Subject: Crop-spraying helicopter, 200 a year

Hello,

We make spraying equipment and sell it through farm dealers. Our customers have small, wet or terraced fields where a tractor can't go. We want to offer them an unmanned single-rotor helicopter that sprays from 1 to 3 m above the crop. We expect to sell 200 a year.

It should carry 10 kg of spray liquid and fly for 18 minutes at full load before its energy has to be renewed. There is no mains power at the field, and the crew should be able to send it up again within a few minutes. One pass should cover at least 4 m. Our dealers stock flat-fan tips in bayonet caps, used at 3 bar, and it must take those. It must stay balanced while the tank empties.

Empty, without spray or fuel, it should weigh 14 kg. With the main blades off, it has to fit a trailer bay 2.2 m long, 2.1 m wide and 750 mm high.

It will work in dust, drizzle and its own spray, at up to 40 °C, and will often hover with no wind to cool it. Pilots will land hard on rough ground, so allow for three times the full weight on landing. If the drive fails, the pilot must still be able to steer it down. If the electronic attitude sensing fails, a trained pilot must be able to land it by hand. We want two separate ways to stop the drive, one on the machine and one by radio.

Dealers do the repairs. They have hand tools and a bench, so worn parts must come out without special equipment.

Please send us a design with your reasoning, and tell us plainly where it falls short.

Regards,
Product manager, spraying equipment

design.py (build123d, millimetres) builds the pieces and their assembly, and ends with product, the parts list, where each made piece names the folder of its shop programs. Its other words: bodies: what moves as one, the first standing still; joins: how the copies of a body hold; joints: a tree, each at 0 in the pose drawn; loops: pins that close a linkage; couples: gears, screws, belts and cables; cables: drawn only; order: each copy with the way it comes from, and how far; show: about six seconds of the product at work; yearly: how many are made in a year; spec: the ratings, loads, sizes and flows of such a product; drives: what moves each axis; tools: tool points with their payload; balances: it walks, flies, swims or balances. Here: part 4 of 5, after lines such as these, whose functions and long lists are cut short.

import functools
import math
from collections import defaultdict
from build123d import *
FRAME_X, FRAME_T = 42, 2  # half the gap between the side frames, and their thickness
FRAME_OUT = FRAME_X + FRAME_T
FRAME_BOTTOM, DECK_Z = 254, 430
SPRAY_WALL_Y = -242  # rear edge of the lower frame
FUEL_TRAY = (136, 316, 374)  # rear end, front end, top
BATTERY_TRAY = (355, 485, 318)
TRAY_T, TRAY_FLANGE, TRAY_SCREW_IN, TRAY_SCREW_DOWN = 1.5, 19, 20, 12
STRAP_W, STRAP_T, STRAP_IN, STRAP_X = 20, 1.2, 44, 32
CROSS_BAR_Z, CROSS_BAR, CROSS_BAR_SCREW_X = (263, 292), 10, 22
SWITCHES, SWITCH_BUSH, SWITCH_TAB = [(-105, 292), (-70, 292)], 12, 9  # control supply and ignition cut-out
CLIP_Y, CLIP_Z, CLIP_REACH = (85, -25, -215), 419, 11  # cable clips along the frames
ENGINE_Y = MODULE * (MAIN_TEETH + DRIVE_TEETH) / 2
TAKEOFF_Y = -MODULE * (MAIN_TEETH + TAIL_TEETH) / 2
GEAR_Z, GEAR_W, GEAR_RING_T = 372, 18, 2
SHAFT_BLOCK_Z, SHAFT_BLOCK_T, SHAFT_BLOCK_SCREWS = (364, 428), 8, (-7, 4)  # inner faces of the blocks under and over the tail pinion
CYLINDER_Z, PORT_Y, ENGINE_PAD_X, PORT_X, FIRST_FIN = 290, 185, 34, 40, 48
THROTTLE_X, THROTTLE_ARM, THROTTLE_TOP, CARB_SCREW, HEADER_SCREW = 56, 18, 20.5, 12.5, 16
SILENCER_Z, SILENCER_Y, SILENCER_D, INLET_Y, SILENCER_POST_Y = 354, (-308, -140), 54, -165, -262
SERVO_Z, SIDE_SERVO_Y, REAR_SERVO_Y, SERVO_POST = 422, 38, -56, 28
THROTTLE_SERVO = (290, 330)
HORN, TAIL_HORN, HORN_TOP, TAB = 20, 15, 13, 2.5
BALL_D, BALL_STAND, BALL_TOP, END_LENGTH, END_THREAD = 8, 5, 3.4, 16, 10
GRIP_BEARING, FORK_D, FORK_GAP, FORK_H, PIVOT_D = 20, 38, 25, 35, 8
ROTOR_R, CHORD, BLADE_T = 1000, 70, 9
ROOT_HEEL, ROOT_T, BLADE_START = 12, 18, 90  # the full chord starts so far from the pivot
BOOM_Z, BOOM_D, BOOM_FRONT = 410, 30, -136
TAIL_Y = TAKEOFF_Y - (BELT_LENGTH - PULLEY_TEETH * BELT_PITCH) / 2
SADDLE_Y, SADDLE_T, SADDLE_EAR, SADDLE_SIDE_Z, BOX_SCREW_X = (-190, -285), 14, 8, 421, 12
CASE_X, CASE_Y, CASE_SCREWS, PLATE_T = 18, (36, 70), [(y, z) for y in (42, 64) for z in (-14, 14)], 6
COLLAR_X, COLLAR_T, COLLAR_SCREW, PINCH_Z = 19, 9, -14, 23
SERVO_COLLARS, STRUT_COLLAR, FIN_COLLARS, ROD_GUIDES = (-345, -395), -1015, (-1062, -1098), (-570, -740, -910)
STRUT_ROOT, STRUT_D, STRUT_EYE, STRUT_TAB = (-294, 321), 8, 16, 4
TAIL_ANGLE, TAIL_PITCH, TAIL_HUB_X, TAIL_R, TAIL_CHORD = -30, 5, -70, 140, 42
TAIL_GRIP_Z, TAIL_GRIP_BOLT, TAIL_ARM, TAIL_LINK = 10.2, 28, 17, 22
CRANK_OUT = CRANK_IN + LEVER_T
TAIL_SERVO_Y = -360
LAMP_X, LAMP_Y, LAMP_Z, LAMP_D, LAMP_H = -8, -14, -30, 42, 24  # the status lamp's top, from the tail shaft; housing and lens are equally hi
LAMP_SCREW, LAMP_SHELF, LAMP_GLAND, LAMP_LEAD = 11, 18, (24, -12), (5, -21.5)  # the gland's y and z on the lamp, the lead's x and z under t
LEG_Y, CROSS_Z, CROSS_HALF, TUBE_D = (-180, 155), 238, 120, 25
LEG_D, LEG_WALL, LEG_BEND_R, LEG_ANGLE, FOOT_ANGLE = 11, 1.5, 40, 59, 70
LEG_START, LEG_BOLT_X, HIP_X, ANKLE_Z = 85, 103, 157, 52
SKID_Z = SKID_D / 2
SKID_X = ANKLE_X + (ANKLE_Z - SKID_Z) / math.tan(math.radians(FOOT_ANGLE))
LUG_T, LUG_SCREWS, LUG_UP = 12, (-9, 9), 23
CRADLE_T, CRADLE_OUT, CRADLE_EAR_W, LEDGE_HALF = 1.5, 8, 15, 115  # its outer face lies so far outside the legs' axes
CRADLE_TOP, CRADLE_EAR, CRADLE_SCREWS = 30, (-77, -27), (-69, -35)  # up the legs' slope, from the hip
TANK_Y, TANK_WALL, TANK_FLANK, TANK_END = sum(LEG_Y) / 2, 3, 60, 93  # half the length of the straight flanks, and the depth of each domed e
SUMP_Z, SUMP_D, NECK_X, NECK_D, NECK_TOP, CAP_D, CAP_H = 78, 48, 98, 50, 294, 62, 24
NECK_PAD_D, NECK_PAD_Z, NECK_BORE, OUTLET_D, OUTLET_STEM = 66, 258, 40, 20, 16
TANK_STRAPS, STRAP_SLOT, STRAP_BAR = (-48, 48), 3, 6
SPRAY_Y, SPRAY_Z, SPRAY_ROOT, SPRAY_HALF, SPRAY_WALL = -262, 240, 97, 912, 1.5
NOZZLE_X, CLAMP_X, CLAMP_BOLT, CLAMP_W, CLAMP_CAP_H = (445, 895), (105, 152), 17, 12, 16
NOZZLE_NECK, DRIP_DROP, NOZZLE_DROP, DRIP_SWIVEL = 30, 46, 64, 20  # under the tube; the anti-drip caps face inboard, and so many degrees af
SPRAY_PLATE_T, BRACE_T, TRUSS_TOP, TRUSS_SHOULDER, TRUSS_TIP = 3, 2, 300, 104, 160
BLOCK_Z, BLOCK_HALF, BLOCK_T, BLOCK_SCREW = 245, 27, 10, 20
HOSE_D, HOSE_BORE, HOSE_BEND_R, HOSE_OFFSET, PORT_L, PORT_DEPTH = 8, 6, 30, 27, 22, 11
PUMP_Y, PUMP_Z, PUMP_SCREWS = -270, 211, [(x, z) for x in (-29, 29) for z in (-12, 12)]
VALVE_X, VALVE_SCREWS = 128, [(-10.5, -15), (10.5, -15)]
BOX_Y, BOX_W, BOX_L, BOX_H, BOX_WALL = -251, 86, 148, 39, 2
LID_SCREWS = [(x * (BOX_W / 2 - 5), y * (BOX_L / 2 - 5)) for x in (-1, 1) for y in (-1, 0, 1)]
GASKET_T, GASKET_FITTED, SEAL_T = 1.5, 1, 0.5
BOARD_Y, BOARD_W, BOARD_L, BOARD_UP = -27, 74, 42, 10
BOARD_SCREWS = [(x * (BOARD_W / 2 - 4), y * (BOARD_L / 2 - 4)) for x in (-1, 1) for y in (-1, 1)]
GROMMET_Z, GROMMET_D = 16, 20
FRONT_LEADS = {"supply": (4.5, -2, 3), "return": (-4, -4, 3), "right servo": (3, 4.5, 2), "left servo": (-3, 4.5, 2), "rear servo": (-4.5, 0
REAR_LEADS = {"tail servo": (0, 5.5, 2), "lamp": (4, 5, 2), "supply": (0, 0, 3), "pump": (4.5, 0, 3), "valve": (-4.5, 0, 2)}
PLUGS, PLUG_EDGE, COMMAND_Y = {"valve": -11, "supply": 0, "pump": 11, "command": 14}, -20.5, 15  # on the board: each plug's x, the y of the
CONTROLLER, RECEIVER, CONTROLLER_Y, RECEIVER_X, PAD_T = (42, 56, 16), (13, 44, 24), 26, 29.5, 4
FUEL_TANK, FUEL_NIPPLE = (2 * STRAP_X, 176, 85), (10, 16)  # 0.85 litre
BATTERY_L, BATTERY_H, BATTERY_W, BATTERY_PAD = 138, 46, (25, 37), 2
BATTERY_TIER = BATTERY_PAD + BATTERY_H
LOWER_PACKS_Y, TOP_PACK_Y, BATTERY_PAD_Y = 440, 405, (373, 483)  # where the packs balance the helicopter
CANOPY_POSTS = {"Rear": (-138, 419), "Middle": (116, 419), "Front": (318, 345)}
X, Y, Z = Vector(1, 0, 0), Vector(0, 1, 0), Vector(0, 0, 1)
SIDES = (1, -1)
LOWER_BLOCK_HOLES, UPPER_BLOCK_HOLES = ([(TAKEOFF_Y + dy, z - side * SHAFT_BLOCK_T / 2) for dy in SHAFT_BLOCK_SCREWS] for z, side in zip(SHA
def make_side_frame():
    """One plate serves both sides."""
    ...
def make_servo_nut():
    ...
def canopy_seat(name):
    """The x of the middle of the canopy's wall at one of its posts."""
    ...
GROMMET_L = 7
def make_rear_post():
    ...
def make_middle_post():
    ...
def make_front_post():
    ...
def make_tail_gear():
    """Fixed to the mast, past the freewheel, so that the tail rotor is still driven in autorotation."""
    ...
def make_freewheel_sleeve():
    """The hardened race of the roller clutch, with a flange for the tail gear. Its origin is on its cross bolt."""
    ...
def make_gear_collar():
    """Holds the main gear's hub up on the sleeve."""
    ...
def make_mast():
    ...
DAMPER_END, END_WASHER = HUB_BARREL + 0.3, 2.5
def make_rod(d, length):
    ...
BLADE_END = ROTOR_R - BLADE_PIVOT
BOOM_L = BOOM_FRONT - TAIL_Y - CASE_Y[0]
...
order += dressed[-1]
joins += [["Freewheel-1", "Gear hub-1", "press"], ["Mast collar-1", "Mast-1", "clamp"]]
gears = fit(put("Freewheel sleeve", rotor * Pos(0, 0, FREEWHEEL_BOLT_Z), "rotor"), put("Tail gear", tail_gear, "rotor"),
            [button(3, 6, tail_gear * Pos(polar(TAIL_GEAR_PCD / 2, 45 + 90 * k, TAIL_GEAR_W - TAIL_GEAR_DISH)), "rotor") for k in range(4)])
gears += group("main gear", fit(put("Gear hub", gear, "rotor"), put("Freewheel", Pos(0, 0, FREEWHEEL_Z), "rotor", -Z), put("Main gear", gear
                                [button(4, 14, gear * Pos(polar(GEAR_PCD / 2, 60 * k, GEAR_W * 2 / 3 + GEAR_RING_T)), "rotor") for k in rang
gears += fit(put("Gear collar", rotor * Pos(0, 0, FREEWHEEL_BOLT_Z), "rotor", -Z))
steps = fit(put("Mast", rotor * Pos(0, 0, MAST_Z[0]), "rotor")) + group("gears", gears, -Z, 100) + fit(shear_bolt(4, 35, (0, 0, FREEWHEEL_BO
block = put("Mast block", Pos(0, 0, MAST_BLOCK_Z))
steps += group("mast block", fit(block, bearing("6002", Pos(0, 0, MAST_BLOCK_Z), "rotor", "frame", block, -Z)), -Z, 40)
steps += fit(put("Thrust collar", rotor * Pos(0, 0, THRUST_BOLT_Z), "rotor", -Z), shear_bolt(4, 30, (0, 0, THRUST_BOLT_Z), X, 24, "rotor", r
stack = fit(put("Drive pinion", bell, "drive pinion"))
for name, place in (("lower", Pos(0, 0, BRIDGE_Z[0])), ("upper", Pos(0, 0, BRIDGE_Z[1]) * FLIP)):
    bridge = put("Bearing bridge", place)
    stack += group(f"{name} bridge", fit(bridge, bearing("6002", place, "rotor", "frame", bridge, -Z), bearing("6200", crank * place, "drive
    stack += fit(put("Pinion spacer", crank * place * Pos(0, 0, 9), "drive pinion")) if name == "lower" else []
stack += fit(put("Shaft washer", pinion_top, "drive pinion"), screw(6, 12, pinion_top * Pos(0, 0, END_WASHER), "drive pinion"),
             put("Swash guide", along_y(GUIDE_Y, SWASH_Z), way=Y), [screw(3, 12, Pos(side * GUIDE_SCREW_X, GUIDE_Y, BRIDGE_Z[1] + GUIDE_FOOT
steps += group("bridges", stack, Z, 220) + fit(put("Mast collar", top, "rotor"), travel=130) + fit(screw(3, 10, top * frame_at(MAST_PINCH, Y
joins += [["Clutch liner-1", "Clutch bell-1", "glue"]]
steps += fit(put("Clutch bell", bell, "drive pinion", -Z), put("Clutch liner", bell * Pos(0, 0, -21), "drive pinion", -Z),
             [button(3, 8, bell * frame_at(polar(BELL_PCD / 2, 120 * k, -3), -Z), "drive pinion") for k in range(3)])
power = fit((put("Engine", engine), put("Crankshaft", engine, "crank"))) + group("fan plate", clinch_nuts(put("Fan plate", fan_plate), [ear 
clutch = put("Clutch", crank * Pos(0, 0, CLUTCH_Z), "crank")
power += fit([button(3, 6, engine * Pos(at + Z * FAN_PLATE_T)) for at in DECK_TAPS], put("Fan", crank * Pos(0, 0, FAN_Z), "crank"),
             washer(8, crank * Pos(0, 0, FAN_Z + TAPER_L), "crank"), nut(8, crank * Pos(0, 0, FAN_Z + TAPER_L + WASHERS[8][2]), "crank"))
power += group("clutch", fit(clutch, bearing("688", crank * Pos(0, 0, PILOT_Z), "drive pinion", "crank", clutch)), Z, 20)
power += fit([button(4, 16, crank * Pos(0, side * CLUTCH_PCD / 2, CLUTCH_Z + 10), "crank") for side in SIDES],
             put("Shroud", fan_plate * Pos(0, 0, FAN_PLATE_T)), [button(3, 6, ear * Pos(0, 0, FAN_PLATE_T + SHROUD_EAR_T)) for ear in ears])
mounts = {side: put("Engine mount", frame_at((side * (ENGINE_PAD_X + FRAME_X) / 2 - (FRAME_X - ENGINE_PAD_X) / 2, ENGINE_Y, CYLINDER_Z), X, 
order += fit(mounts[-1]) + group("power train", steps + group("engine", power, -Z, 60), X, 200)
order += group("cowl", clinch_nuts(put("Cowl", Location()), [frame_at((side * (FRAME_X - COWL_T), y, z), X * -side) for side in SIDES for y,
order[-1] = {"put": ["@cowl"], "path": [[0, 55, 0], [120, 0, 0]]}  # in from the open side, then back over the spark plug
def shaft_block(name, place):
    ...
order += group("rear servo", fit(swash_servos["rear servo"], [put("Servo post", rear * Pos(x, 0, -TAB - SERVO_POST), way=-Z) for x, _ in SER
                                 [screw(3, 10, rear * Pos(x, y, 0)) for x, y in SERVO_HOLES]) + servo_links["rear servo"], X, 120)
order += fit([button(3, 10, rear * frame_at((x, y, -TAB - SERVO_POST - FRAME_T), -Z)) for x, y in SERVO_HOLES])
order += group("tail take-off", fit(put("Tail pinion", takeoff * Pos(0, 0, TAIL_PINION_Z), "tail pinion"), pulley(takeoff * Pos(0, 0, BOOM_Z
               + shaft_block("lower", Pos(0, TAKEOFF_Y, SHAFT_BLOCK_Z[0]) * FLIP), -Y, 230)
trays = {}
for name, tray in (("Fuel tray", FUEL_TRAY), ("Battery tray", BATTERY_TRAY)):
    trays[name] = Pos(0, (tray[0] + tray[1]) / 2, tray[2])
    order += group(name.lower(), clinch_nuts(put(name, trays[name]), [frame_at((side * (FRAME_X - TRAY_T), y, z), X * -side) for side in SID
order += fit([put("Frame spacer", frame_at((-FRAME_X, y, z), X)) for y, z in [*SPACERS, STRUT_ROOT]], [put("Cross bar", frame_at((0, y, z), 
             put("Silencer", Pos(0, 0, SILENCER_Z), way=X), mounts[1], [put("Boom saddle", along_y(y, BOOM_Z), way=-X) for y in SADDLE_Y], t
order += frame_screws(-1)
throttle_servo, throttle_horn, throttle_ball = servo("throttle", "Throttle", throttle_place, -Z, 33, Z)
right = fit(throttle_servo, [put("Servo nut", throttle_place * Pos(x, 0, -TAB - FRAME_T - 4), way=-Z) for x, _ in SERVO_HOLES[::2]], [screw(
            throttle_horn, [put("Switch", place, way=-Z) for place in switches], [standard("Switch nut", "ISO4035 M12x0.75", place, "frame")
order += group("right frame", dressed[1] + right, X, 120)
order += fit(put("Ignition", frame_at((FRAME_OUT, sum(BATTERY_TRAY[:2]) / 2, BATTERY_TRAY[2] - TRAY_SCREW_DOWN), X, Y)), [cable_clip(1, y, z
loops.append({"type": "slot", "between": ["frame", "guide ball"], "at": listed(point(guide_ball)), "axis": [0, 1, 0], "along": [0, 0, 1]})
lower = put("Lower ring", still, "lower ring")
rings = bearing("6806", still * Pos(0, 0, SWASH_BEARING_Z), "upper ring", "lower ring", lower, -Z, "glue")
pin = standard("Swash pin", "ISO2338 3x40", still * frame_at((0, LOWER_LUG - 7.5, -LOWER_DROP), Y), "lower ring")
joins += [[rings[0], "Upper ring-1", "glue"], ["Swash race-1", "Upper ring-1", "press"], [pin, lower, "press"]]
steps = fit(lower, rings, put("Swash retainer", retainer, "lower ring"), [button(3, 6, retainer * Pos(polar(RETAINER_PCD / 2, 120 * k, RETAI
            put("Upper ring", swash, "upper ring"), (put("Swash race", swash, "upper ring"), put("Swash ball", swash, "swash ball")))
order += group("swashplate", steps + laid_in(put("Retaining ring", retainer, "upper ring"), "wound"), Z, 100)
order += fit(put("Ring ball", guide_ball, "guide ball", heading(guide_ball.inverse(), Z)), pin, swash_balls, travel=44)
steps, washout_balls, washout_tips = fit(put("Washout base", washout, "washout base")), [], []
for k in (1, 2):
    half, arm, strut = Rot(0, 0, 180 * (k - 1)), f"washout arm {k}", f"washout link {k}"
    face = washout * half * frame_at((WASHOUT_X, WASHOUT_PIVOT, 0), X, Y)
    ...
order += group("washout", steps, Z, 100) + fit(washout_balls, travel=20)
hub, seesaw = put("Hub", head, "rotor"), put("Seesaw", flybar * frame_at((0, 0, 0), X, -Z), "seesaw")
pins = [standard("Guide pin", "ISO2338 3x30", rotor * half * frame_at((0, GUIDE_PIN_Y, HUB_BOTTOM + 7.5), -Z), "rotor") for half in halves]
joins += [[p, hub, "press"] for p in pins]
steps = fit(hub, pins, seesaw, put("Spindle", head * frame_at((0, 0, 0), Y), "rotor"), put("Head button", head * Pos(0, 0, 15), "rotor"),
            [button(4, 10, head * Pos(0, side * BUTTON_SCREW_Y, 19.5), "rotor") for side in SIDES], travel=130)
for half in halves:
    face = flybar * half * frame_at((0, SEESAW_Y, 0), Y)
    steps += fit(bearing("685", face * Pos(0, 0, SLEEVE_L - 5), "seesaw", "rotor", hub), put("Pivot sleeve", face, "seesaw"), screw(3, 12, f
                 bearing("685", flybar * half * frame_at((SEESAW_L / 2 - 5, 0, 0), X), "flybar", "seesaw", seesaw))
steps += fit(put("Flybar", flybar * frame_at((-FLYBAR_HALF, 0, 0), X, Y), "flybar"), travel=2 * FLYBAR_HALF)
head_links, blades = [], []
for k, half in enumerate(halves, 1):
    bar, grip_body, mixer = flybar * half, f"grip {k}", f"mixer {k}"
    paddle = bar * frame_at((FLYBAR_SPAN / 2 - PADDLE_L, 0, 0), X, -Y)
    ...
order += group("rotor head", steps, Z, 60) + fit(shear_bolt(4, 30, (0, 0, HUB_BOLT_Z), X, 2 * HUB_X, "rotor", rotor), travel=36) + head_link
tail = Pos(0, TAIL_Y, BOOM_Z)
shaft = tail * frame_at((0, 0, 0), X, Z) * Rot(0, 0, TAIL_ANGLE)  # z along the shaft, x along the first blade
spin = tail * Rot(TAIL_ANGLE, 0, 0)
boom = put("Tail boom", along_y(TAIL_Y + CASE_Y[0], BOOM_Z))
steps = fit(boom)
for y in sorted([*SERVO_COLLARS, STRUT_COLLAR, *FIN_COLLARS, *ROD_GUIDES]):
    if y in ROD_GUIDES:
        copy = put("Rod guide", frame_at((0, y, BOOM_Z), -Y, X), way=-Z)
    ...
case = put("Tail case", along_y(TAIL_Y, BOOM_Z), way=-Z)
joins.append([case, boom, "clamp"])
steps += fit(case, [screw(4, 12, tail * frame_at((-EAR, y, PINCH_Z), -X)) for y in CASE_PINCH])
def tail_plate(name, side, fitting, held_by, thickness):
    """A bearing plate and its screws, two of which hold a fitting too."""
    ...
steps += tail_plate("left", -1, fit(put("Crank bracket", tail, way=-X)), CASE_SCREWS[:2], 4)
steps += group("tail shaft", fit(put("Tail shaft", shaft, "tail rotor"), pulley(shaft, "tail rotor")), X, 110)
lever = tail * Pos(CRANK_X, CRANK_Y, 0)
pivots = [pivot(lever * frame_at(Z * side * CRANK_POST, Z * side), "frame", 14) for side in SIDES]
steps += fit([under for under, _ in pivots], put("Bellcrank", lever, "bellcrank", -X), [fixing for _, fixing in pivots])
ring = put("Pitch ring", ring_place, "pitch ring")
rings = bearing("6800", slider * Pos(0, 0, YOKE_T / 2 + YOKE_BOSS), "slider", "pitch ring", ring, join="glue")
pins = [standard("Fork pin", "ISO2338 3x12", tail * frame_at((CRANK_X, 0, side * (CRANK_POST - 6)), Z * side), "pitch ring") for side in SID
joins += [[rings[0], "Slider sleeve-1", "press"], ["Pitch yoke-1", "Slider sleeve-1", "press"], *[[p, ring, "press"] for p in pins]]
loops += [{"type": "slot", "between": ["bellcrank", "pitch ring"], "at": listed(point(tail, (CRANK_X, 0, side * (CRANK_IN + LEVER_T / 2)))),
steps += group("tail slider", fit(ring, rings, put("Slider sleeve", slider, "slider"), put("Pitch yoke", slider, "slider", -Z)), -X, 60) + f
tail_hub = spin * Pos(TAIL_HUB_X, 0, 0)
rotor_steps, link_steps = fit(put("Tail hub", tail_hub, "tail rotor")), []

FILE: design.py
for k, half in enumerate([Rot(0, 0, 0), Rot(180, 0, 0)], 1):
    grip_body, link_body = f"tail grip {k}", f"tail link {k}"
    grip = tail_hub * half * Pos(0, 0, TAIL_GRIP_Z) * Rot(0, 0, -TAIL_PITCH)
    joint(f"tail pitch {k}", "hinge", "tail rotor", grip_body, point(grip), -heading(grip, Z), range=[-15 - TAIL_PITCH, 25 - TAIL_PITCH])
    copy, thrust, root = put("Tail grip", grip, grip_body), grip * Pos(0, 0, TAIL_THRUST), grip * Pos(0, 0, TAIL_GRIP_BOLT)
    rings = bearing("686", grip, "tail rotor", grip_body, copy, -Z)
    joins.append([rings[0], "Tail hub-1", "press"])
    rotor_steps += group(grip_body, fit(copy, rings), heading(grip, Z), 40)
    rotor_steps += fit((put("Tail thrust race", thrust, grip_body), put("Tail thrust washer", thrust * Pos(0, 0, 3), "tail rotor")), washer(4, thrust * Pos(0, 0, 4.5), "tail rotor"),
                       screw(4, 8, thrust * Pos(0, 0, 4.5 + WASHERS[4][2]), "tail rotor"))
    blade, bushes = put("Tail blade", root * Rot(0, 0, -90), grip_body), [put("Tail bush", root * frame_at((0, 0, 0), X * side), grip_body) for side in SIDES]
    joins += [[bush, blade, "glue"] for bush in bushes]
    rotor_steps += group(f"tail blade {k}", fit(blade, bushes), heading(grip, Z), 30) + fit(shear_bolt(4, 25, (0, 0, 0), -X, 2 * TAIL_GRIP_X, grip_body, root))
    on_yoke, on_grip = spin * half * Pos(YOKE_X, TAIL_ARM, YOKE_HALF), grip * Pos(0, TAIL_ARM, 0) * FLIP
    radial = heading(grip, Z)
    reach = point(on_grip) - point(on_yoke)
    joint(link_body, "hinge", "slider", link_body, point(on_yoke), radial, range=[-10, 10])
    loops.append({"between": [link_body, grip_body], "at": listed(point(on_grip)), "axis": listed(radial)})
    link_steps += fit(put("Tail link", frame_at(point(on_yoke) + radial * 0.1, radial, reach - radial * reach.dot(radial)), link_body, -Y),
                      [[put("Link sleeve", place, body), screw(2, 8, place * Pos(0, 0, 3.8), body)] for place, body in ((on_yoke, "slider"), (on_grip, grip_body))], travel=14)
plate_x = -COLLAR_X - FRAME_T
tail_servo_place = frame_at((plate_x, TAIL_SERVO_Y, TAIL_SERVO_Z), X, -Y)
tail_servo, tail_horn, tail_horn_ball = servo("tail servo", "Tail", tail_servo_place, Z, 21.5)
steps += fit(put("Servo plate", frame_at((plate_x, 0, 0), X, Y), way=-Z), put("Fin", frame_at((plate_x, FIN_COLLARS[0], BOOM_Z + COLLAR_SCREW), X, Y), way=-Z),
             [button(4, 8, frame_at((plate_x, y, BOOM_Z + COLLAR_SCREW), -X)) for y in (*SERVO_COLLARS, *FIN_COLLARS)])
steps += fit(tail_servo, servo_fixing(tail_servo_place), tail_horn)
steps += group("tail rotor", rotor_steps, -X, 30) + fit(set_screw(4, 5, tail_hub * frame_at((0, TAIL_FLAT_R + 5, 0), Y), "tail rotor")) + link_steps
steps += link("tail pushrod", "Tail pushrod", tail_horn_ball, ball_on(lever * frame_at((CRANK_ARM, 0, -CRANK_OUT), -Z), "bellcrank", 14), "through its guides")
order += group("tail", steps, -Y, 200)
# The endless belt is drawn through the boom and looped over both pulleys while their shafts are open at one end.
# These are then closed, and the boom is pulled back to tension the belt and pinched
order += laid_in(put("Tail belt", Pos(0, TAKEOFF_Y, BOOM_Z)), "threaded")
lamp = tail * Pos(LAMP_X, LAMP_Y, LAMP_Z)
joins += [["Lamp lens-1", "Lamp housing-1", "press"]]  # the lamp comes sealed
steps = fit(put("Lamp bracket", tail), (put("Lamp housing", lamp, way=-Z), put("Lamp lens", lamp * Pos(0, 0, -LAMP_H))), [button(3, 8, lamp * Pos(0, side * LAMP_SCREW, FRAME_T)) for side in SIDES])
order += tail_plate("right", 1, group("tail lamp", steps, X, 80), LAMP_ARM_SCREWS, FRAME_T)
order += fit(put("Shaft washer", shaft * Pos(0, 0, CASE_X + 5), "tail rotor"), screw(6, 12, shaft * Pos(0, 0, CASE_X + 5 + END_WASHER), "tail rotor"))
order += shaft_block("upper", Pos(0, TAKEOFF_Y, SHAFT_BLOCK_Z[1])) + fit([side_screws(side, UPPER_BLOCK_HOLES) for side in SIDES])
order += fit([screw(4, 16, frame_at((SADDLE_EAR, y, BOOM_Z - PINCH_Z), X)) for y in SADDLE_Y])
joins += [[f"Boom saddle-{k}", boom, "clamp"] for k in (1, 2)]

# Exhaust, intake and struts
port = Pos(PORT_X, PORT_Y, CYLINDER_Z)
throttle = Pos(THROTTLE_X, PORT_Y, CYLINDER_Z)
joint("throttle spindle", "hinge", "frame", "throttle lever", point(throttle), Z, range=[-37, 37])
joins += [["Header-1", "Silencer-1", "clamp"], ["Air filter-1", "Carburettor-1", "clamp"]]
order += fit(put("Header", Location(), way=-X),
             [screw(4, 12, frame_at((-PORT_X - 3, PORT_Y, CYLINDER_Z + side * HEADER_SCREW), -X)) for side in SIDES],
             (put("Carburettor", port, way=X), put("Throttle lever", throttle, "throttle lever", X)), [screw(4, 40, port * frame_at((CARB_L, side * CARB_SCREW, 0), X)) for side in SIDES],
             put("Air filter", port * frame_at((CARB_L + 6, 0, 0), X)))
order += link("throttle link", "Throttle rod", throttle_ball, ball_on(throttle * Pos(THROTTLE_ARM, 0, THROTTLE_TOP), "throttle lever", 12))
for side in SIDES:
    ends = [Vector(side * p.X, p.Y, p.Z) for p in (STRUT_FROM, STRUT_TO)]
    along = (ends[1] - ends[0]).normalized()
    outward = (X * side - along * along.dot(X * side)).normalized()
    tube = put("Strut", frame_at(ends[0] + along * STRUT_EYE, along))
    fittings = [put("Strut end", frame_at(end, along * way, outward * way), way=-Z) for end, way in zip(ends, SIDES)]
    joins += [[f, tube, "glue"] for f in fittings]
    order += group(f"strut {(3 - side) // 2}", fit(tube, fittings), X * side, 20)
    order += fit([screw(4, length, frame_at(end + X * side * STRUT_TAB / 2, X * side)) for end, length in zip(ends, (14, 10))])


def nozzle(place, swivel, tube, way):
    """A nozzle's body, stem and cap, which come as one. The stem is swivelled to an angle from the helicopter's x, and the fan stays across the flight path."""
    parts = (put("Nozzle body", place, way=way), put("Nozzle stem", Pos(point(place)) * Rot(0, 0, swivel)), put("Nozzle cap", place * Pos(0, 0, -NOZZLE_DROP)))
    joins.extend([[parts[0], tube, "clamp"], [parts[1], parts[0], "press"], [parts[2], parts[1], "press"]])  # the stem is locked by a clip and the cap by a bayonet
    return parts


# Landing gear, with the centre nozzle on its rear tube. Its cross bolts are pins: their lock nuts are only snug on the tubes
order += fit(nozzle(Pos(0, LEG_Y[0], CROSS_Z) * Rot(0, 0, 180), -DRIP_SWIVEL, "Cross tube-1", -Z), travel=100)
for y in LEG_Y:
    order += fit(put("Cross tube", frame_at((-CROSS_HALF, y, CROSS_Z), X, Z)), travel=260)
    order += fit([bolt(4, 40, (side * (FRAME_OUT + LUG_T / 2), y, CROSS_Z), Y * (1 if y > 0 else -1), 2 * LUG_R) for side in SIDES],
                 [put("Leg socket", frame_at((side * CROSS_HALF, y, CROSS_Z), X * side, Z)) for side in SIDES], travel=45)
tank, cradles = Pos(0, TANK_Y, 0), []
for side in SIDES:
    turn, skid = Rot(0, 0, 90 - 90 * side), Pos(side * SKID_X, 0, SKID_Z)
    tube, legs = put("Skid", skid), [put("Leg", Pos(0, y, 0) * turn, way=FOOT_SLOPE) for y in LEG_Y]
    plugs = [put("Skid plug", skid * frame_at(at, way)) for at, way in ((SKID_CORNERS[0], -Y), (SKID_CORNERS[2], SKID_RISE))]
    joins += [*[[leg, tube, "weld"] for leg in legs], *[[p, tube, "press"] for p in plugs]]  # TIG, all round; skid and legs are then hardened and coated as one
    order += group(f"legs {(3 - side) // 2}", fit(tube, legs, plugs), X * side, 60) + fit([bolt(4, 30, (side * LEG_BOLT_X, y, CROSS_Z), Y * (1 if y > 0 else -1), TUBE_D) for y in LEG_Y], travel=35)
    cradle = tank * turn * CRADLE_PLACE
    cradles += fit(put("Tank cradle", cradle, way=(0, LEG_SLOPE.X, LEG_SLOPE.Z)), travel=90)
    cradles += fit([[button(3, 20, cradle * frame_at((end * (CRADLE_HALF + LEG_D), along, 0), X * end)), nut(3, cradle * frame_at((end * (CRADLE_HALF - CRADLE_T), along, 0), X * -end, Y))]
                    for end in SIDES for along in CRADLE_SCREWS], travel=22)

joins += [*[["Outlet grommet-1", other, "press"] for other in ("Spray tank-1", "Tank outlet-1")], *[["Spray tank-1", f"Tank cradle-{k}", "rests"] for k in (1, 2)]]
joins += [["Filler neck-1", "Spray tank-1", "weld"]]  # spin-welded
order += group("spray tank", fit(put("Spray tank", tank), put("Filler neck", tank * Pos(NECK_X, 0, NECK_PAD_Z)), put("Outlet grommet", tank * Pos(0, 0, SUMP_Z + TANK_WALL / 2), way=-Z),
                                 put("Tank outlet", tank * Pos(0, 0, SUMP_Z), way=-Z), put("Tank cap", tank * Pos(NECK_X, 0, NECK_TOP))), -Z, 300) + cradles
for y in TANK_STRAPS:
    strap = put("Tank strap", tank * Pos(0, y, 0))
    joins += [[strap, other, "tie"] for other in ("Spray tank-1", "Tank cradle-1", "Tank cradle-2")]
    order += laid_in(strap, "tied")

# Spray boom: the front lattice is dressed on the bench; each arm is laid into its two clamps, and the rear lattice closes the bracket
plate_back, cap_back = SPRAY_WALL_Y - SPRAY_PLATE_T, SPRAY_Y - CLAMP_CAP_H
pump, valve = Pos(0, PUMP_Y, PUMP_Z), Pos(VALVE_X, HOSE_Y, SPRAY_Z)
joins += [["Pump motor-1", "Pump head-1", "press"]]  # the pump comes screwed together
steps = fit(put("Spray plate", frame_at((0, SPRAY_WALL_Y, 0), -Y, X)), (put("Pump head", pump, way=-Y), put("Pump motor", pump, way=-Y)),
            [screw(3, 6, frame_at((x, plate_back - 3, PUMP_Z + z), -Y)) for x, z in PUMP_SCREWS], put("Valve", valve, way=Y),
            [screw(3, 6, frame_at((VALVE_X + x, SPRAY_WALL_Y + 3, SPRAY_Z + z), Y)) for x, z in VALVE_SCREWS])
clamp = lambda half, x: put("Tube saddle" if half > 0 else "Tube cap", frame_at((x, SPRAY_Y, SPRAY_Z), X, -Z * half), way=Y * -half)
steps += fit([clamp(1, side * x) for side in SIDES for x in CLAMP_X], put("Bracket block", Pos(0, plate_back - BLOCK_DEPTH / 2, BLOCK_Z), way=-Y),
             [button(4, 10, frame_at((x, SPRAY_WALL_Y, z), Y)) for x, z in CLAMP_SPOTS + BLOCK_SPOTS])
order += group("spray bracket", steps, -Y, 100) + fit([button(4, 12, frame_at((side * CROSS_BAR_SCREW_X, plate_back, z), -Y)) for side in SIDES for z in CROSS_BAR_Z])
for side in SIDES:
    tube = put("Spray arm", frame_at((side * SPRAY_ROOT, SPRAY_Y, SPRAY_Z), X * side))
    plugs = [put("Tube plug", frame_at((side * x, SPRAY_Y, SPRAY_Z), X * side * end)) for x, end in zip((SPRAY_HALF, SPRAY_ROOT), SIDES)]
    stop = put("Port plug", frame_at((side * (NOZZLE_X[1] + PORT_L), HOSE_Y, SPRAY_Z), X * side))
    nozzles = [nozzle(Pos(side * x, SPRAY_Y, SPRAY_Z), 90 + side * (90 + DRIP_SWIVEL), tube, X * side) for x in NOZZLE_X]
    caps = [clamp(-1, side * x) for x in CLAMP_X]
    joins += [*[[plug, tube, "press"] for plug in plugs], [stop, nozzles[1][0], "press"], *[[cap, tube, "clamp"] for cap in caps]]
    order += group(f"spray arm {(3 - side) // 2}", fit(tube, nozzles, plugs, stop, travel=540), -Y, 90) + fit(caps)
order += fit(put("Spray brace", frame_at((0, cap_back, 0), -Y, X)), [screw(4, 25, frame_at((x, cap_back - BRACE_T * ((x, z) in BRACE_SPOTS), z), -Y)) for x, z in CLAMP_SPOTS],
             [screw(4, 10, frame_at((x, cap_back - BRACE_T, z), -Y)) for x, z in BLOCK_SPOTS])
across = Pos(-NOZZLE_X[0] - NOZZLE_X[1], 0, 0)
for name, place, ends in (("Suction hose", Location(), ("Tank outlet-1", "Pump head-1")), ("Pressure hose", Location(), ("Pump head-1", "Valve-1")), ("Centre hose", Location(), ("Valve-1", "Nozzle body-1")),
                          ("Right hose", Location(), ("Valve-1", "Nozzle body-2")), ("Left hose", Location(), ("Nozzle body-1", "Nozzle body-4")),
                          ("Outer hose", Location(), ("Nozzle body-2", "Nozzle body-3")), ("Outer hose", across, ("Nozzle body-4", "Nozzle body-5"))):
    hose = put(name, place)
    joins += [[hose, end, "press"] for end in ends]  # the port's collet grips it, and its O-ring seals
    order += laid_in(hose, "threaded")

# Electronics, supplies, canopy and blades
box = Pos(0, BOX_Y, DECK_Z)
floor = [Pos(side * BOX_SCREW_X, y, DECK_Z + BOX_WALL) for y in SADDLE_Y for side in SIDES]
order += fit(put("Box", box), [standard("Sealing washer", "NYLON M3", at, "frame") for at in floor], [button(3, 8, at * Pos(0, 0, SEAL_T)) for at in floor], put("Spray board", box * Pos(0, BOARD_Y, BOARD_UP)),
             [tapping(9.5, box * Pos(x, y + BOARD_Y, BOARD_UP + 1.6)) for x, y in BOARD_SCREWS], put("Damping pad", box * Pos(0, CONTROLLER_Y + 4, BOX_WALL)),
             put("Flight controller", box * Pos(0, CONTROLLER_Y, BOX_WALL + PAD_T)), put("Receiver", box * Pos(RECEIVER_X, CONTROLLER_Y, BOX_WALL + PAD_T)),
             [put(name, box * frame_at((0, end * (BOX_L - BOX_WALL) / 2, GROMMET_Z), -Y, X), way=Z * -end) for name, end in (("Front grommet", 1), ("Rear grommet", -1))], put("Lid gasket", box * Pos(0, 0, BOX_H)),
             put("Box lid", box * Pos(0, 0, BOX_H + GASKET_FITTED)), [tapping(9.5, box * Pos(x, y, BOX_H + GASKET_FITTED + BOX_WALL)) for x, y in LID_SCREWS])
joins += [["Damping pad-1", other, "glue"] for other in ("Box-1", "Flight controller-1", "Receiver-1")] + [[f"{end} grommet-1", "Box-1", "press"] for end in ("Front", "Rear")]
mat, packs = Pos(0, sum(BATTERY_PAD_Y) / 2, BATTERY_TRAY[2]), Pos(0, LOWER_PACKS_Y, BATTERY_TRAY[2] + BATTERY_PAD)
order += fit(put("Fuel tank", trays["Fuel tray"]), put("Battery pad", mat), put("Battery divider", mat * Pos((BATTERY_W[1] - BATTERY_W[0]) / 2, 0, BATTERY_PAD)),
             put("Control battery", packs * Pos(STRAP_X - BATTERY_W[0] / 2, 0, 0)), put("Starter battery", packs * Pos(BATTERY_W[1] / 2 - STRAP_X, 0, 0)),
             put("Battery pad", mat * Pos(0, 0, BATTERY_TIER)), put("Pump battery", packs * Pos(0, TOP_PACK_Y - LOWER_PACKS_Y, BATTERY_TIER)))
loads = {"Fuel tray": {"Fuel tank-1": "Fuel tray-1"}, "Battery tray": {"Control battery-1": "Battery pad-1", "Starter battery-1": "Battery pad-1", "Pump battery-1": "Battery pad-2"}}
joins += [["Battery pad-1", "Battery tray-1", "glue"], ["Battery pad-1", "Battery divider-1", "glue"], ["Battery pad-2", "Starter battery-1", "glue"]]
for (name, place), tray in zip(trays.items(), (FUEL_TRAY, BATTERY_TRAY)):
    joins += [[load, under, "rests"] for load, under in loads[name].items()]
    for end in SIDES:
        strap = put(name.replace("tray", "strap"), place * Pos(0, end * ((tray[1] - tray[0]) / 2 - STRAP_IN), 0))
        joins += [[strap, other, "tie"] for other in loads[name]]
        order += laid_in(strap, "tied")
order += blades
# The canopy's halves are bonded over an inside tape, and the whole is sprung over the posts from the front. The order puts them on one by one
joins += [["Right canopy-1", "Left canopy-1", "glue"]]
for side, name in ((1, "Right canopy"), (-1, "Left canopy")):
    seats = [frame_at((side * canopy_seat(post), y, z), X * side) for post, (y, z) in CANOPY_POSTS.items()]
    order += group(name.lower(), fit(put(name, Location()), [put("Canopy grommet", s) for s in seats], [put("Grommet eyelet", s * Pos(0, 0, -GROMMET_L / 2)) for s in seats]), X * side, 130)
    order += fit([[washer(4, s * Pos(0, 0, GROMMET_L / 2)), button(4, 14, s * Pos(0, 0, GROMMET_L / 2 + WASHERS[4][2]))] for s in seats])


def make_servo_rod():
    return make_rod(3, ROD_LENGTHS["Servo rod"])


def make_seesaw_rod():
    return make_rod(3, ROD_LENGTHS["Seesaw rod"])


def make_pitch_rod():
    return make_rod(3, ROD_LENGTHS["Pitch rod"])


def make_flybar_rod():
    return make_rod(3, ROD_LENGTHS["Flybar rod"])


def make_tail_pushrod():
    return make_rod(3, ROD_LENGTHS["Tail pushrod"])


def make_throttle_rod():
    return make_rod(3, ROD_LENGTHS["Throttle rod"])


# ---------------------------------------------------------------- materials and bought parts
BLUE, SILVER, BLACK, PURPLE = "#232c86 anodised aluminium", "#c9ccd0 anodised aluminium", "#1b1c1f anodised aluminium", "#6a2aa8 anodised aluminium"
MADE = {
    ("aluminium 6061-T6", BLUE): ["Side frame", "Mast block", "Bearing bridge", "Shaft block", "Boom saddle", "Swash guide", "Engine mount", "Frame spacer", "Lower ring", "Washout base", "Mast collar", "Gear collar", "Thrust collar", "Swash retainer"],
    ("aluminium 7075-T6", BLUE): ["Hub", "Upper ring", "Head button", "Gear hub"],
    ("aluminium 7075-T6", BLACK): ["Grip", "Root washer", "Tail grip"],
    ("aluminium 7075-T6", SILVER): ["Pitch arm", "Mixing arm", "Seesaw", "Flybar arm", "Washout arm", "Washout link", "Clutch bell", "Pitch yoke", "Tail link", "Bellcrank", "Pulley", "Pulley flange",
                                    "Fan", "Tail bush", "Cross tube"],
    ("aluminium 6061-T6", SILVER): ["Cross bar", "Servo post", "Servo nut", "Rear post", "Middle post", "Front post", "Pinion spacer", "Gear ring", "Tail case", "Tail plate", "Pitch ring", "Crank bracket", "Strut end",
                                    "Gear lug", "Leg socket", "Spray plate", "Spray brace", "Bracket block", "Tube saddle", "Tube cap"],
    ("aluminium 6061-T6", BLACK): ["Boom collar", "Servo plate", "Fin"],
    ("aluminium 5052-H32", BLACK): ["Fuel tray", "Battery tray", "Fan plate", "Cowl"],
    ("aluminium 5052-H32", SILVER): ["Lamp bracket"],
    ("aluminium 5052-H32", "white paint"): ["Tank cradle"],
    ("alloy steel 42CrMo4", "blackened steel"): ["Mast", "Spindle", "Spindle washer", "Drive pinion", "Tail pinion", "Clutch", "Tail shaft", "Tail hub"],
    ("alloy steel 42CrMo4", "white paint"): ["Leg", "Skid"],
    ("bearing steel 100Cr6", "steel"): ["Freewheel sleeve"],
    ("stainless steel 303", "stainless steel"): ["Damper spacer", "Thrust shim", "Shaft washer", "Flybar shim"],
    ("stainless steel 304", "stainless steel"): ["Flybar", *ROD_LENGTHS],
    ("brass C360", "brass"): ["Pivot sleeve", "Link sleeve", "Slider sleeve"],
    ("acetal (POM)", "black plastic"): ["Main gear", "Tail gear"],
    ("phenolic laminate", "brown plastic"): ["Clutch liner"],
    ("PA12", "black plastic"): ["Paddle", "Rod guide", "Shroud"],
    ("PA6-GF30", "black plastic"): ["Tail blade"],
    ("foam", "black foam"): ["Lid gasket"],
    ("PA12", "white paint"): ["Box", "Box lid"],  # the paint seals the sintered nylon
    ("ABS", "#ee3b22 paint"): ["Right canopy", "Left canopy"],
    ("HDPE", "#efe9cf plastic"): ["Spray tank"],
    ("FR4", "green"): ["Spray board"],
}


def thread(d, start, end, male=False, pitch=None):
    return {"male": male, "d": d, "pitch": pitch or {3: 0.5, 4: 0.7, 5: 0.8, 8: 1.25}[d], "from": listed(start), "to": listed(end)}


def bought(name, finish, material, grams, *threads, **more):
    return {"bought": name, "finish": finish, "material": material, "grams": grams, **({"threads": list(threads)} if threads else {}), **more}


ENGINE = "petrol motor: two-stroke engine 62 cc, 4.3 kW at 9000 rpm, with 12 V electric starter and Hall pickup"
CARBURETTOR = "pumped diaphragm carburettor, 14 mm, with primer"
BALL_END = "M3 ball link with 8 mm steel ball"
PUMP = "diaphragm pump 12 V 40 W, 2.5 l/min at 4 bar, with adjustable bypass set to 3 bar, FKM diaphragm, 8 mm push-in ports"
NOZZLE = "nozzle body for 25 mm tube, with screw clamp, 8 mm push-in tee, swivel stem with anti-drip diaphragm, bayonet cap and 110-01 flat-fan tip"
LAMP = "sealed LED status lamp 7.4 V 0.5 W, 42 mm, with driver and three-core lead"
CARBON = ("#1b1c1f plastic", "carbon fibre")
SERVOS = {"Swash": ("waterproof digital servo 7.4 V, 3.5 N m, 0.12 s", 76), "Tail": ("waterproof brushless servo 7.4 V, 4 N m, holds 1.5 N m, 0.1 s", 80), "Throttle": ("waterproof servo 7.4 V, 0.6 N m, 0.15 s", 45)}
BOUGHT = {
    **{piece: {"bought": name} for piece, name in hardware.items()},
    **{f"Bearing {size} {ring}": {"bought": f"BEARING {size}"} for size in ("6002", "6200", "688", "6900", "6800", "685", "686") for ring in ("inner", "outer")},
    **{f"Bearing 6806 {ring}": bought("sealed ball bearing 6806-2RS, 30 x 42 x 7", "steel", "steel", grams) for ring, grams in (("inner", 10), ("outer", 16))},
    **{f"Thrust bearing {part}": bought("thrust ball bearing 51100, 10 x 24 x 9", "steel", "steel", grams) for part, grams in (("race", 12), ("washer", 7))},
    **{f"Tail thrust {part}": bought("thrust ball bearing F6-12M, 6 x 12 x 4.5", "steel", "steel", grams) for part, grams in (("race", 1.4), ("washer", 0.8))},
    **{f"Swash {part}": bought("spherical plain bearing GE15C, 15 x 26 x 12, PTFE lined", "steel", "steel", grams) for part, grams in (("ball", 14), ("race", 12))},
    **{f"{kind} servo": bought(name, "black plastic", "PA6-GF30", grams) for kind, (name, grams) in SERVOS.items()},
    **{f"{kind} servo shaft": bought(name, "steel", "steel", 2, thread(3, Z * (HORN_TOP - 1), Z * (HORN_TOP - 8))) for kind, (name, _) in SERVOS.items()},
    **{f"Servo horn {r}": bought(f"servo horn {r} mm, 25-tooth spline", SILVER, "aluminium", 2.5, thread(3, (r, 0, HORN_TOP), (r, 0, HORN_TOP - 4))) for r in (HORN, TAIL_HORN)},
    **{piece: bought(f"long-shank socket bolt M{d} x {length}, class 12.9, plain for {plain}", "blackened steel", "steel", round(0.0062 * (d * d * length + HEADS[d][0] ** 2 * d), 1), thread(d, Z * -plain, Z * -length, True))
       for piece, (d, length, plain) in shanks.items()},
    "Blade": bought(f"carbon rotor blade {BLADE_END} x {CHORD} of a matched pair, nose-weighted to 27% chord, root {ROOT_T} with {PIVOT_D} mm bush", "#55585c plastic", "carbon fibre", 470),
    "Tail boom": bought(f"roll-wrapped carbon tube 30 x 28, cut to {BOOM_L:.0f}", *CARBON, 149),
    "Strut": bought(f"roll-wrapped carbon tube 8 x 6, cut to {STRUT_SPAN - 2 * STRUT_EYE:.0f}", *CARBON, 24),
    "Spray arm": bought(f"roll-wrapped carbon tube 25 x 22, 100 GPa, cut to {SPRAY_HALF - SPRAY_ROOT}", *CARBON, 140),
    "Retaining ring": bought("two-turn spiral retaining ring for a 30 mm shaft", "steel", "spring steel", 2, flexible=True),
    "Switch": bought("sealed toggle switch 15 A, M12 x 0.75 bush", "black plastic", "plastic", 20, thread(SWITCH_BUSH, Z * -FRAME_T, Z * 8, True, 0.75)),
    "Cable clip": bought("nylon P-clip for an 8 mm loom", "black plastic", "PA6", 0.7),
    **{name: bought("polyurethane hose 8 x 6, 8 bar", "#dfe6e0 plastic", "TPU", 0, flexible=True, tube=HOSE_D) for name in hose_runs()},
    "Freewheel": bought("drawn-cup roller clutch HFL2530, 25 x 32 x 30, 66 N m", "steel", "steel", 44),
    "Damping ring": {"bought": "ORING 10x3"},  # 90 Shore A
    "Pivot washer": bought("PTFE thrust washer 5 x 8 x 0.5", "white plastic", "PTFE", 0.1),
    "Ball end": bought(BALL_END, "black plastic", "PA6", 0.7, thread(3, (END_LENGTH, 0, 0), (END_LENGTH - END_THREAD + 1, 0, 0))),
    "Link ball": bought(BALL_END, "chrome", "steel", 1.6),
    "Ring ball": bought("8 mm steel link ball, bore 3", "chrome", "steel", 1.6),
    "Engine": bought(ENGINE, "#55585c paint", "aluminium", 1900, *[thread(4, at, Vector(at) - X * side * 12) for at, side in ENGINE_TAPS], *[thread(3, at, at - Z * 6) for at in DECK_TAPS]),
    "Crankshaft": bought(ENGINE, "steel", "steel", 58, thread(8, Z * CRANK_THREAD[0], Z * CRANK_THREAD[1], True)),
    "Carburettor": bought(CARBURETTOR, "aluminium", "aluminium", 110),
    "Throttle lever": bought(CARBURETTOR, "brass", "brass", 8, thread(3, (THROTTLE_ARM, 0, THROTTLE_TOP), (THROTTLE_ARM, 0, THROTTLE_TOP - 4))),
    "Air filter": bought("clamp-on air filter for a 17 mm intake", "black plastic", "PA6", 30),
    "Header": bought("exhaust header 22 mm with flange and gasket", "stainless steel", "stainless steel", 150),
    "Silencer": bought("canister silencer 54 x 170 for 60 cc, 22 mm inlet with PTFE sleeve and spring clip", PURPLE, "aluminium", 190, *[thread(4, (s * FRAME_X, SILENCER_POST_Y, 0), (s * (FRAME_X - 12), SILENCER_POST_Y, 0)) for s in SIDES]),
    "Ignition": bought("CDI ignition module 7.4 V 0.8 A with remote cut-out and starter relay", "aluminium", "aluminium", 130),
    "Fuel tank": bought("petrol tank 0.85 litre with weighted pick-up and vented cap", "#e8e6dc plastic", "HDPE", 120),
    "Fuel strap": bought("hook-and-loop strap 20 x 450", "black fabric", "fabric", 8, flexible=True),
    "Battery strap": bought("hook-and-loop strap 20 x 400", "black fabric", "fabric", 7, flexible=True),
    "Tank strap": bought("webbing strap 20 x 600 with cam buckle", "white fabric", "fabric", 16, flexible=True),
    "Control battery": bought("lithium-polymer battery 2S 7.4 V 5 Ah, with protection, thermistor, 15 A fuse and XT60 socket", "#2a2c30 plastic", "plastic", 290),
    "Starter battery": bought("lithium-polymer battery 3S 11.1 V 5 Ah, with protection, thermistor, 40 A fuse and XT60 socket", "#2a2c30 plastic", "plastic", 420),
    "Pump battery": bought("lithium-polymer battery 3S 11.1 V 5 Ah, with protection, thermistor, 7.5 A fuse and XT30 socket", "#2a2c30 plastic", "plastic", 420),
    "Flight controller": bought("helicopter flight controller 7.4 V with inertial unit, GNSS, tail gyro, governor and 20 A servo bus", "#30343a plastic", "plastic", 65),
    "Receiver": bought("2.4 GHz receiver, S.Bus, with failsafe", "black plastic", "plastic", 14),
    "Damping pad": bought("self-adhesive damping foam, 4 mm", "grey foam", "foam", 3),
    "Battery pad": bought("self-adhesive non-slip foam, 2 mm", "black foam", "foam", 3),
    "Battery divider": bought("self-adhesive non-slip foam, 2 mm, strip", "black foam", "foam", 2),
    "Outlet grommet": bought("tank grommet 20 x 16", "black rubber", "rubber FKM", 2),
    **{f"{end} grommet": bought(f"closed sealing grommet 20 mm, pierced for {len(leads)} leads", "black rubber", "rubber EPDM", 2.5) for end, leads in (("Front", FRONT_LEADS), ("Rear", REAR_LEADS))},
    "Canopy grommet": bought("rubber grommet 8 x 5.5", "black rubber", "rubber EPDM", 0.5),
    "Grommet eyelet": bought("brass spacer 5.5 x 4.2 x 7", "brass", "brass", 0.6),
    "Skid plug": bought("rubber plug for 14 x 1 tube", "black rubber", "rubber EPDM", 1),
    "Tube plug": bought("rubber plug for 25 x 1.5 tube", "black rubber", "rubber EPDM", 2),
    "Tail belt": bought("toothed belt HTD 2300-5M-9, EPDM with glass cord", "black rubber", "rubber EPDM", 76, flexible=True),
    "Filler neck": bought("spin-weld filler neck with 50 x 3 thread", "#efe9cf plastic", "HDPE", 26, thread(NECK_D, Z * (NECK_H - 18), Z * (NECK_H - 4), True, 3)),
    "Tank cap": bought("vented screw cap 50 mm with FKM seal", "#f1ecc0 plastic", "PP", 26, thread(NECK_D, Z * -18, Z * -4, pitch=3)),
    "Tank outlet": bought("tank elbow for 8 mm hose, with 16 mm stem, 50 mesh strainer and drain plug", "black plastic", "PP", 14),
    "Pump head": bought(PUMP, "black plastic", "PP", 130),
    "Pump motor": bought(PUMP, "zinc steel", "steel", 270),
    "Valve": bought("solenoid valve 12 V 4 W, normally shut, FKM seat, 8 mm push-in ports", "black plastic", "PP", 70),
    "Nozzle body": bought(NOZZLE, "black plastic", "PP", 24),
    "Nozzle stem": bought(NOZZLE, "black plastic", "PP", 20),
    "Nozzle cap": bought(NOZZLE, "#1c6468 plastic", "acetal (POM)", 6),
    "Lamp housing": bought(LAMP, "black plastic", "PC", 24, *[thread(3, (0, side * LAMP_SCREW, 0), (0, side * LAMP_SCREW, -8)) for side in SIDES]),
    "Lamp lens": bought(LAMP, "#f3d8d4 plastic", "PC", 12),
    "Port plug": bought("blanking plug for an 8 mm push-in port", "black plastic", "PP", 1),
}
for hose in hose_runs():
    del BOUGHT[hose]["grams"]
PIECES = {**{name: {"folder": name.lower().replace(" ", "_"), "material": material, "finish": finish} for (material, finish), names in MADE.items() for name in names}, **BOUGHT}

# Rails and leads
#   7.4 V, 15 A: fused control battery > master switch > flight controller, whose 20 A bus feeds the three swashplate servos (3 A peak each),
#     the tail servo (4 A), the throttle servo (1 A), the status lamp (0.1 A) and the receiver, each by a three-core lead with a keyed plug. A black lead returns to the battery.
#   7.4 V, 0.8 A: master switch > cut-out switch > ignition, which returns through its lead to the controller.
#     The cut-out switch is the stop; the receiver's failsafe opens the ignition's remote cut-out too.
#   11.1 V, 5 A: pump battery (7.5 A fuse) > 2 x 0.5 mm2 > spray board (J1, 5 A fuse) > pump (J2, 3.5 A) and valve (J3, 0.35 A), commanded by the flight controller (J4).
#   11.1 V, 35 A for seconds: starter battery (40 A fuse) > starter relay in the ignition > starter, out and back by single silicone cores of 4 mm2.
#     The Hall pickup has its own lead to the ignition, and its pulses go on to the governor.
# The other leads are drawn as one sheath for all their cores, none has its plugs, and the fuel hose is listed with them
def cable(d, finish, *corners):
    """A lead through corners, each rounded to at least three and a half diameters."""
    corners, spots = [Vector(c) for c in corners], []
    for a, b, c in zip(corners, corners[1:], corners[2:]):
        into, out = (b - a).normalized(), (c - b).normalized()
        tangent = max(3.6 * d * math.tan(math.radians(into.get_angle(out) / 2)), min((b - a).length, (c - b).length, 40) / 4)
        spots += [(b - into * tangent, into), (b + out * tangent, out)]
    ends = [(corners[0], (corners[1] - corners[0]).normalized()), (corners[-1], (corners[-1] - corners[-2]).normalized())]
    return {"d": d, "finish": finish, "through": [["frame", listed(at), listed(way)] for at, way in (ends[0], *spots, ends[1])]}


LOOM_X, HIGH_LOOM, LOW_LOOM, UNDER_GEAR = FRAME_OUT + CLIP_UP - 2, CLIP_Z - CLIP_REACH, FUEL_TRAY[2] - TRAY_SCREW_DOWN + CLIP_REACH, GEAR_Z - 8  # along the frames, over and under the gears
PORT_Z = DECK_Z + GROMMET_Z
CONTROLLER_FRONT, CONTROLLER_BACK = (BOX_Y + CONTROLLER_Y + side * CONTROLLER[1] / 2 for side in SIDES)
PLUG_MOUTH, COMMAND_PLUG, PLUG_Z = BOX_Y + BOARD_Y + PLUG_EDGE, BOX_Y + BOARD_Y + COMMAND_Y, DECK_Z + BOARD_UP + 6
BATTERY_BACK, TAB_X = LOWER_PACKS_Y - BATTERY_L / 2, FRAME_OUT - 28
IGNITION_BACK, IGNITION_TOP = sum(BATTERY_TRAY[:2]) / 2 - 40, BATTERY_TRAY[2] - TRAY_SCREW_DOWN + 27
FUEL_Y, FUEL_Z = sum(FUEL_TRAY[:2]) / 2 + FUEL_NIPPLE[0], FUEL_TRAY[2] + FUEL_NIPPLE[1]
(MASTER_Y, SWITCH_Z), (CUT_OUT_Y, _) = SWITCHES


def from_controller(name, finish, y, *corners):
    """A lead that leaves straight through the box's front grommet."""
    x, up, d = FRONT_LEADS[name]
    return cable(d, finish, (x, CONTROLLER_FRONT, PORT_Z + up), (x, y, PORT_Z + up), *corners)


def from_board(name, finish, y, *corners):
    """A lead from a plug of the spray board out through the box's rear grommet."""
    x, _, d = REAR_LEADS[name]
    return cable(d, finish, (PLUGS[name], PLUG_MOUTH, PLUG_Z), *([(PLUGS[name], PLUG_MOUTH - 4, PLUG_Z), (x, PLUG_MOUTH - 18, PLUG_Z)] if x else []), (x, y, PLUG_Z), *corners)


BLACK_LEAD, RED_LEAD = "black plastic", "#b3231c plastic"
STARTER_CORES = [(RED_LEAD, 52, 0), (BLACK_LEAD, 56.5, 6)]  # colour, x along the right frame, stagger
cables = [
    cable(3, RED_LEAD, (24, BATTERY_BACK, 345), (24, 348, 345), (LOOM_X, 333, LOW_LOOM), (LOOM_X, 138, LOW_LOOM), (LOOM_X, 110, UNDER_GEAR), (LOOM_X, -12, UNDER_GEAR), (LOOM_X, -24, 290), (0, -24, 290),
          (0, MASTER_Y, SWITCH_Z - SWITCH_TAB), (TAB_X, MASTER_Y, SWITCH_Z - SWITCH_TAB)),
    from_controller("supply", RED_LEAD, -163, (LOOM_X, -163, PORT_Z - 2), (LOOM_X, -150, 395), (LOOM_X, -108, 334), (0, MASTER_Y, 334), (0, MASTER_Y, SWITCH_Z + SWITCH_TAB), (TAB_X, MASTER_Y, SWITCH_Z + SWITCH_TAB)),

    cable(2, RED_LEAD, (TAB_X + 4, MASTER_Y + 0.4, SWITCH_Z + SWITCH_TAB), (TAB_X + 4, CUT_OUT_Y - 0.4, SWITCH_Z + SWITCH_TAB)),
    cable(2, RED_LEAD, (TAB_X + 4, CUT_OUT_Y + 0.4, SWITCH_Z - SWITCH_TAB), (TAB_X + 4, -10, SWITCH_Z - SWITCH_TAB), (LOOM_X + 4, -10, SWITCH_Z - SWITCH_TAB), (LOOM_X + 4, -2, UNDER_GEAR), (LOOM_X + 4, 110, UNDER_GEAR),
          (LOOM_X + 4, 138, LOW_LOOM), (LOOM_X + 4, 335, LOW_LOOM), (LOOM_X, 360, 327), (LOOM_X, IGNITION_BACK, 327)),
    *[from_controller(name, BLACK_LEAD, -156, (side * LOOM_X, -130, PORT_Z), (side * LOOM_X, -60, 432), (side * 70, 0, SERVO_Z), (side * 70, SIDE_SERVO_Y - 10, SERVO_Z)) for name, side in (("right servo", 1), ("left servo", -1))],
    from_controller("rear servo", BLACK_LEAD, -150, (-34, -120, PORT_Z), (-34, REAR_SERVO_Y + 4, PORT_Z), (-34, REAR_SERVO_Y + 4, SERVO_Z + 10)),
    from_controller("throttle", BLACK_LEAD, -150, (LOOM_X, -138, 440), (LOOM_X, -112, HIGH_LOOM), (LOOM_X, 326, HIGH_LOOM), (32, 326, 392), (32, 326, THROTTLE_SERVO[1]), (32, THROTTLE_SERVO[0] + 10, THROTTLE_SERVO[1])),
    from_controller("ignition", BLACK_LEAD, -155, (LOOM_X + 4, -142, 438), (LOOM_X + 4, -112, HIGH_LOOM), (LOOM_X + 4, 345, HIGH_LOOM), (LOOM_X - 1, 388, 370), (LOOM_X - 1, 388, IGNITION_TOP)),
    cable(2, BLACK_LEAD, *[(0, y, PORT_Z + REAR_LEADS["tail servo"][1]) for y in (CONTROLLER_BACK, -332, -358)], (-58, -350, 430), (-58, -334, 395), (-47, -334, TAIL_SERVO_Z), (-47, TAIL_SERVO_Y + 10, TAIL_SERVO_Z)),
    cable(2, "#c9b23a plastic", *[(REAR_LEADS["lamp"][0], y, PORT_Z + REAR_LEADS["lamp"][1]) for y in (CONTROLLER_BACK, -332, -360)], (25, -375, 432), (25, -420, 396),
          *[(LAMP_LEAD[0], y, BOOM_Z + LAMP_LEAD[1]) for y in (-455, TAIL_Y + CASE_Y[1])], *[(LAMP_LEAD[0], TAIL_Y + y, BOOM_Z + LAMP_Z + LAMP_GLAND[1]) for y in (40, LAMP_Y + LAMP_GLAND[0])]),
    cable(2, BLACK_LEAD, (14, CONTROLLER_FRONT, PORT_Z), (14, CONTROLLER_FRONT + 9, PORT_Z), (RECEIVER_X, CONTROLLER_FRONT + 9, PORT_Z), (RECEIVER_X, BOX_Y + CONTROLLER_Y + RECEIVER[1] / 2, PORT_Z)),
    cable(2, BLACK_LEAD, *[(PLUGS["command"], y, z) for y, z in ((CONTROLLER_BACK + 6, PORT_Z + 6), (CONTROLLER_BACK + 6, 461), (COMMAND_PLUG, 461), (COMMAND_PLUG, PLUG_Z + 2.6))]),
    from_board("supply", RED_LEAD, -348, (-LOOM_X, -342, 438), (-LOOM_X, -318, HIGH_LOOM), (-LOOM_X, 285, HIGH_LOOM), (-LOOM_X, 322, 385), (-LOOM_X, 355, 385), (-BATTERY_H / 2, 355, 385)),
    from_board("pump", BLACK_LEAD, -342, (LOOM_X, -336, 438), (LOOM_X, -277, 352), (LOOM_X, SPRAY_Y, 310), (LOOM_X, SPRAY_Y, 238), (26, -302, 234), (0, -312, 150), (0, PUMP_Y - 21, 150)),
    from_board("valve", BLACK_LEAD, -336, (-LOOM_X - 5, -326, PLUG_Z), (-LOOM_X - 5, -240, 325), (-LOOM_X - 5, -205, 286), (70, -205, 286), (VALVE_X, HOSE_Y + 6, 298), (VALVE_X, HOSE_Y + 6, SPRAY_Z + 39)),
    *[cable(4, colour, (-10 - step, BATTERY_BACK, 354 + step), (-10 - step, 354, 354 + step), (x, 354, 354 + step), (x, 402 + step, 354 + step), (x, 402 + step, IGNITION_TOP)) for colour, x, step in STARTER_CORES],
    *[cable(4, colour, (x, IGNITION_BACK, 314), (x, 345, 314), (x, 333, 357), (x, 16, 357), (x, 16, 292 - step), (0, 16, 292 - step), (0, ENGINE_Y + STARTER_Y - 16, 292 - step)) for colour, x, step in STARTER_CORES],
    cable(2, BLACK_LEAD, (57, IGNITION_BACK, 322), (57, 352, 322), (57, 338, 363), (57, 8, 363), (57, 8, 280), (24, 8, 280), (24, ENGINE_Y - 22, 280)),  # Hall pickup
    from_controller("return", BLACK_LEAD, -163, (-LOOM_X - 3.5, -163, PORT_Z - 4), (-LOOM_X - 3.5, -156, HIGH_LOOM), (-LOOM_X - 3.5, 326, HIGH_LOOM), (14, 326, HIGH_LOOM), (14, 326, 345), (14, BATTERY_BACK, 345)),
    cable(5, "#8d9094 steel", (52, 388, IGNITION_TOP - 32), (52, 388, 282), (0, 355, 277), (0, 290, CYLINDER_Z), (0, ENGINE_Y + PLUG_Y, CYLINDER_Z)),  # screened high-tension lead
    cable(5, "#e3c22a plastic", (STRAP_X + 8, FUEL_Y, FUEL_Z), (62, FUEL_Y, FUEL_Z), (62, FUEL_Y, 282), (62, PORT_Y + 25, 282)),  # fuel line
]


def copies(piece, shape):
    return [place * shape for place in places[piece]]


if __name__ == "__main__":
    assembly = Compound(children=[
        *copies("Swash servo", make_servo_case()),  # Swash servo
        *copies("Swash servo shaft", make_servo_shaft()),  # Swash servo shaft
        *copies("Servo horn 20", make_servo_horn(HORN)),  # Servo horn 20
        *copies("Button screw M3x6", make_button_screw(3, 6)),  # Button screw M3x6
        *copies("Screw M3x12", make_screw(3, 12)),  # Screw M3x12
        *copies("Screw M3x14", make_screw(3, 14)),  # Screw M3x14
        *copies("Servo rod", make_servo_rod()),  # Servo rod
        *copies("Ball end", make_ball_end()),  # Ball end
        *copies("Link ball", make_link_ball()),  # Link ball
        *copies("Side frame", make_side_frame()),  # Side frame
        *copies("Rear post", make_rear_post()),  # Rear post
        *copies("Middle post", make_middle_post()),  # Middle post
        *copies("Front post", make_front_post()),  # Front post
        *copies("Button screw M4x8", make_button_screw(4, 8)),  # Button screw M4x8
        *copies("Gear lug", make_gear_lug()),  # Gear lug
        *copies("Button screw M4x12", make_button_screw(4, 12)),  # Button screw M4x12
        *copies("Servo nut", make_servo_nut()),  # Servo nut
        *copies("Screw M3x10", make_screw(3, 10)),  # Screw M3x10
        *copies("Cable clip", make_cable_clip()),  # Cable clip
        *copies("Button screw M3x10", make_button_screw(3, 10)),  # Button screw M3x10
        *copies("Lock nut M3", make_lock_nut(3)),  # Lock nut M3
        *copies("Mast", make_mast()),  # Mast
        *copies("Freewheel sleeve", make_freewheel_sleeve()),  # Freewheel sleeve
        *copies("Tail gear", make_tail_gear()),  # Tail gear
        *copies("Gear collar", make_gear_collar()),  # Gear collar
        *copies("Shanked bolt M4x35", make_screw(4, 35)),  # Shanked bolt M4x35
        *copies("Shanked bolt M4x30", make_screw(4, 30)),  # Shanked bolt M4x30
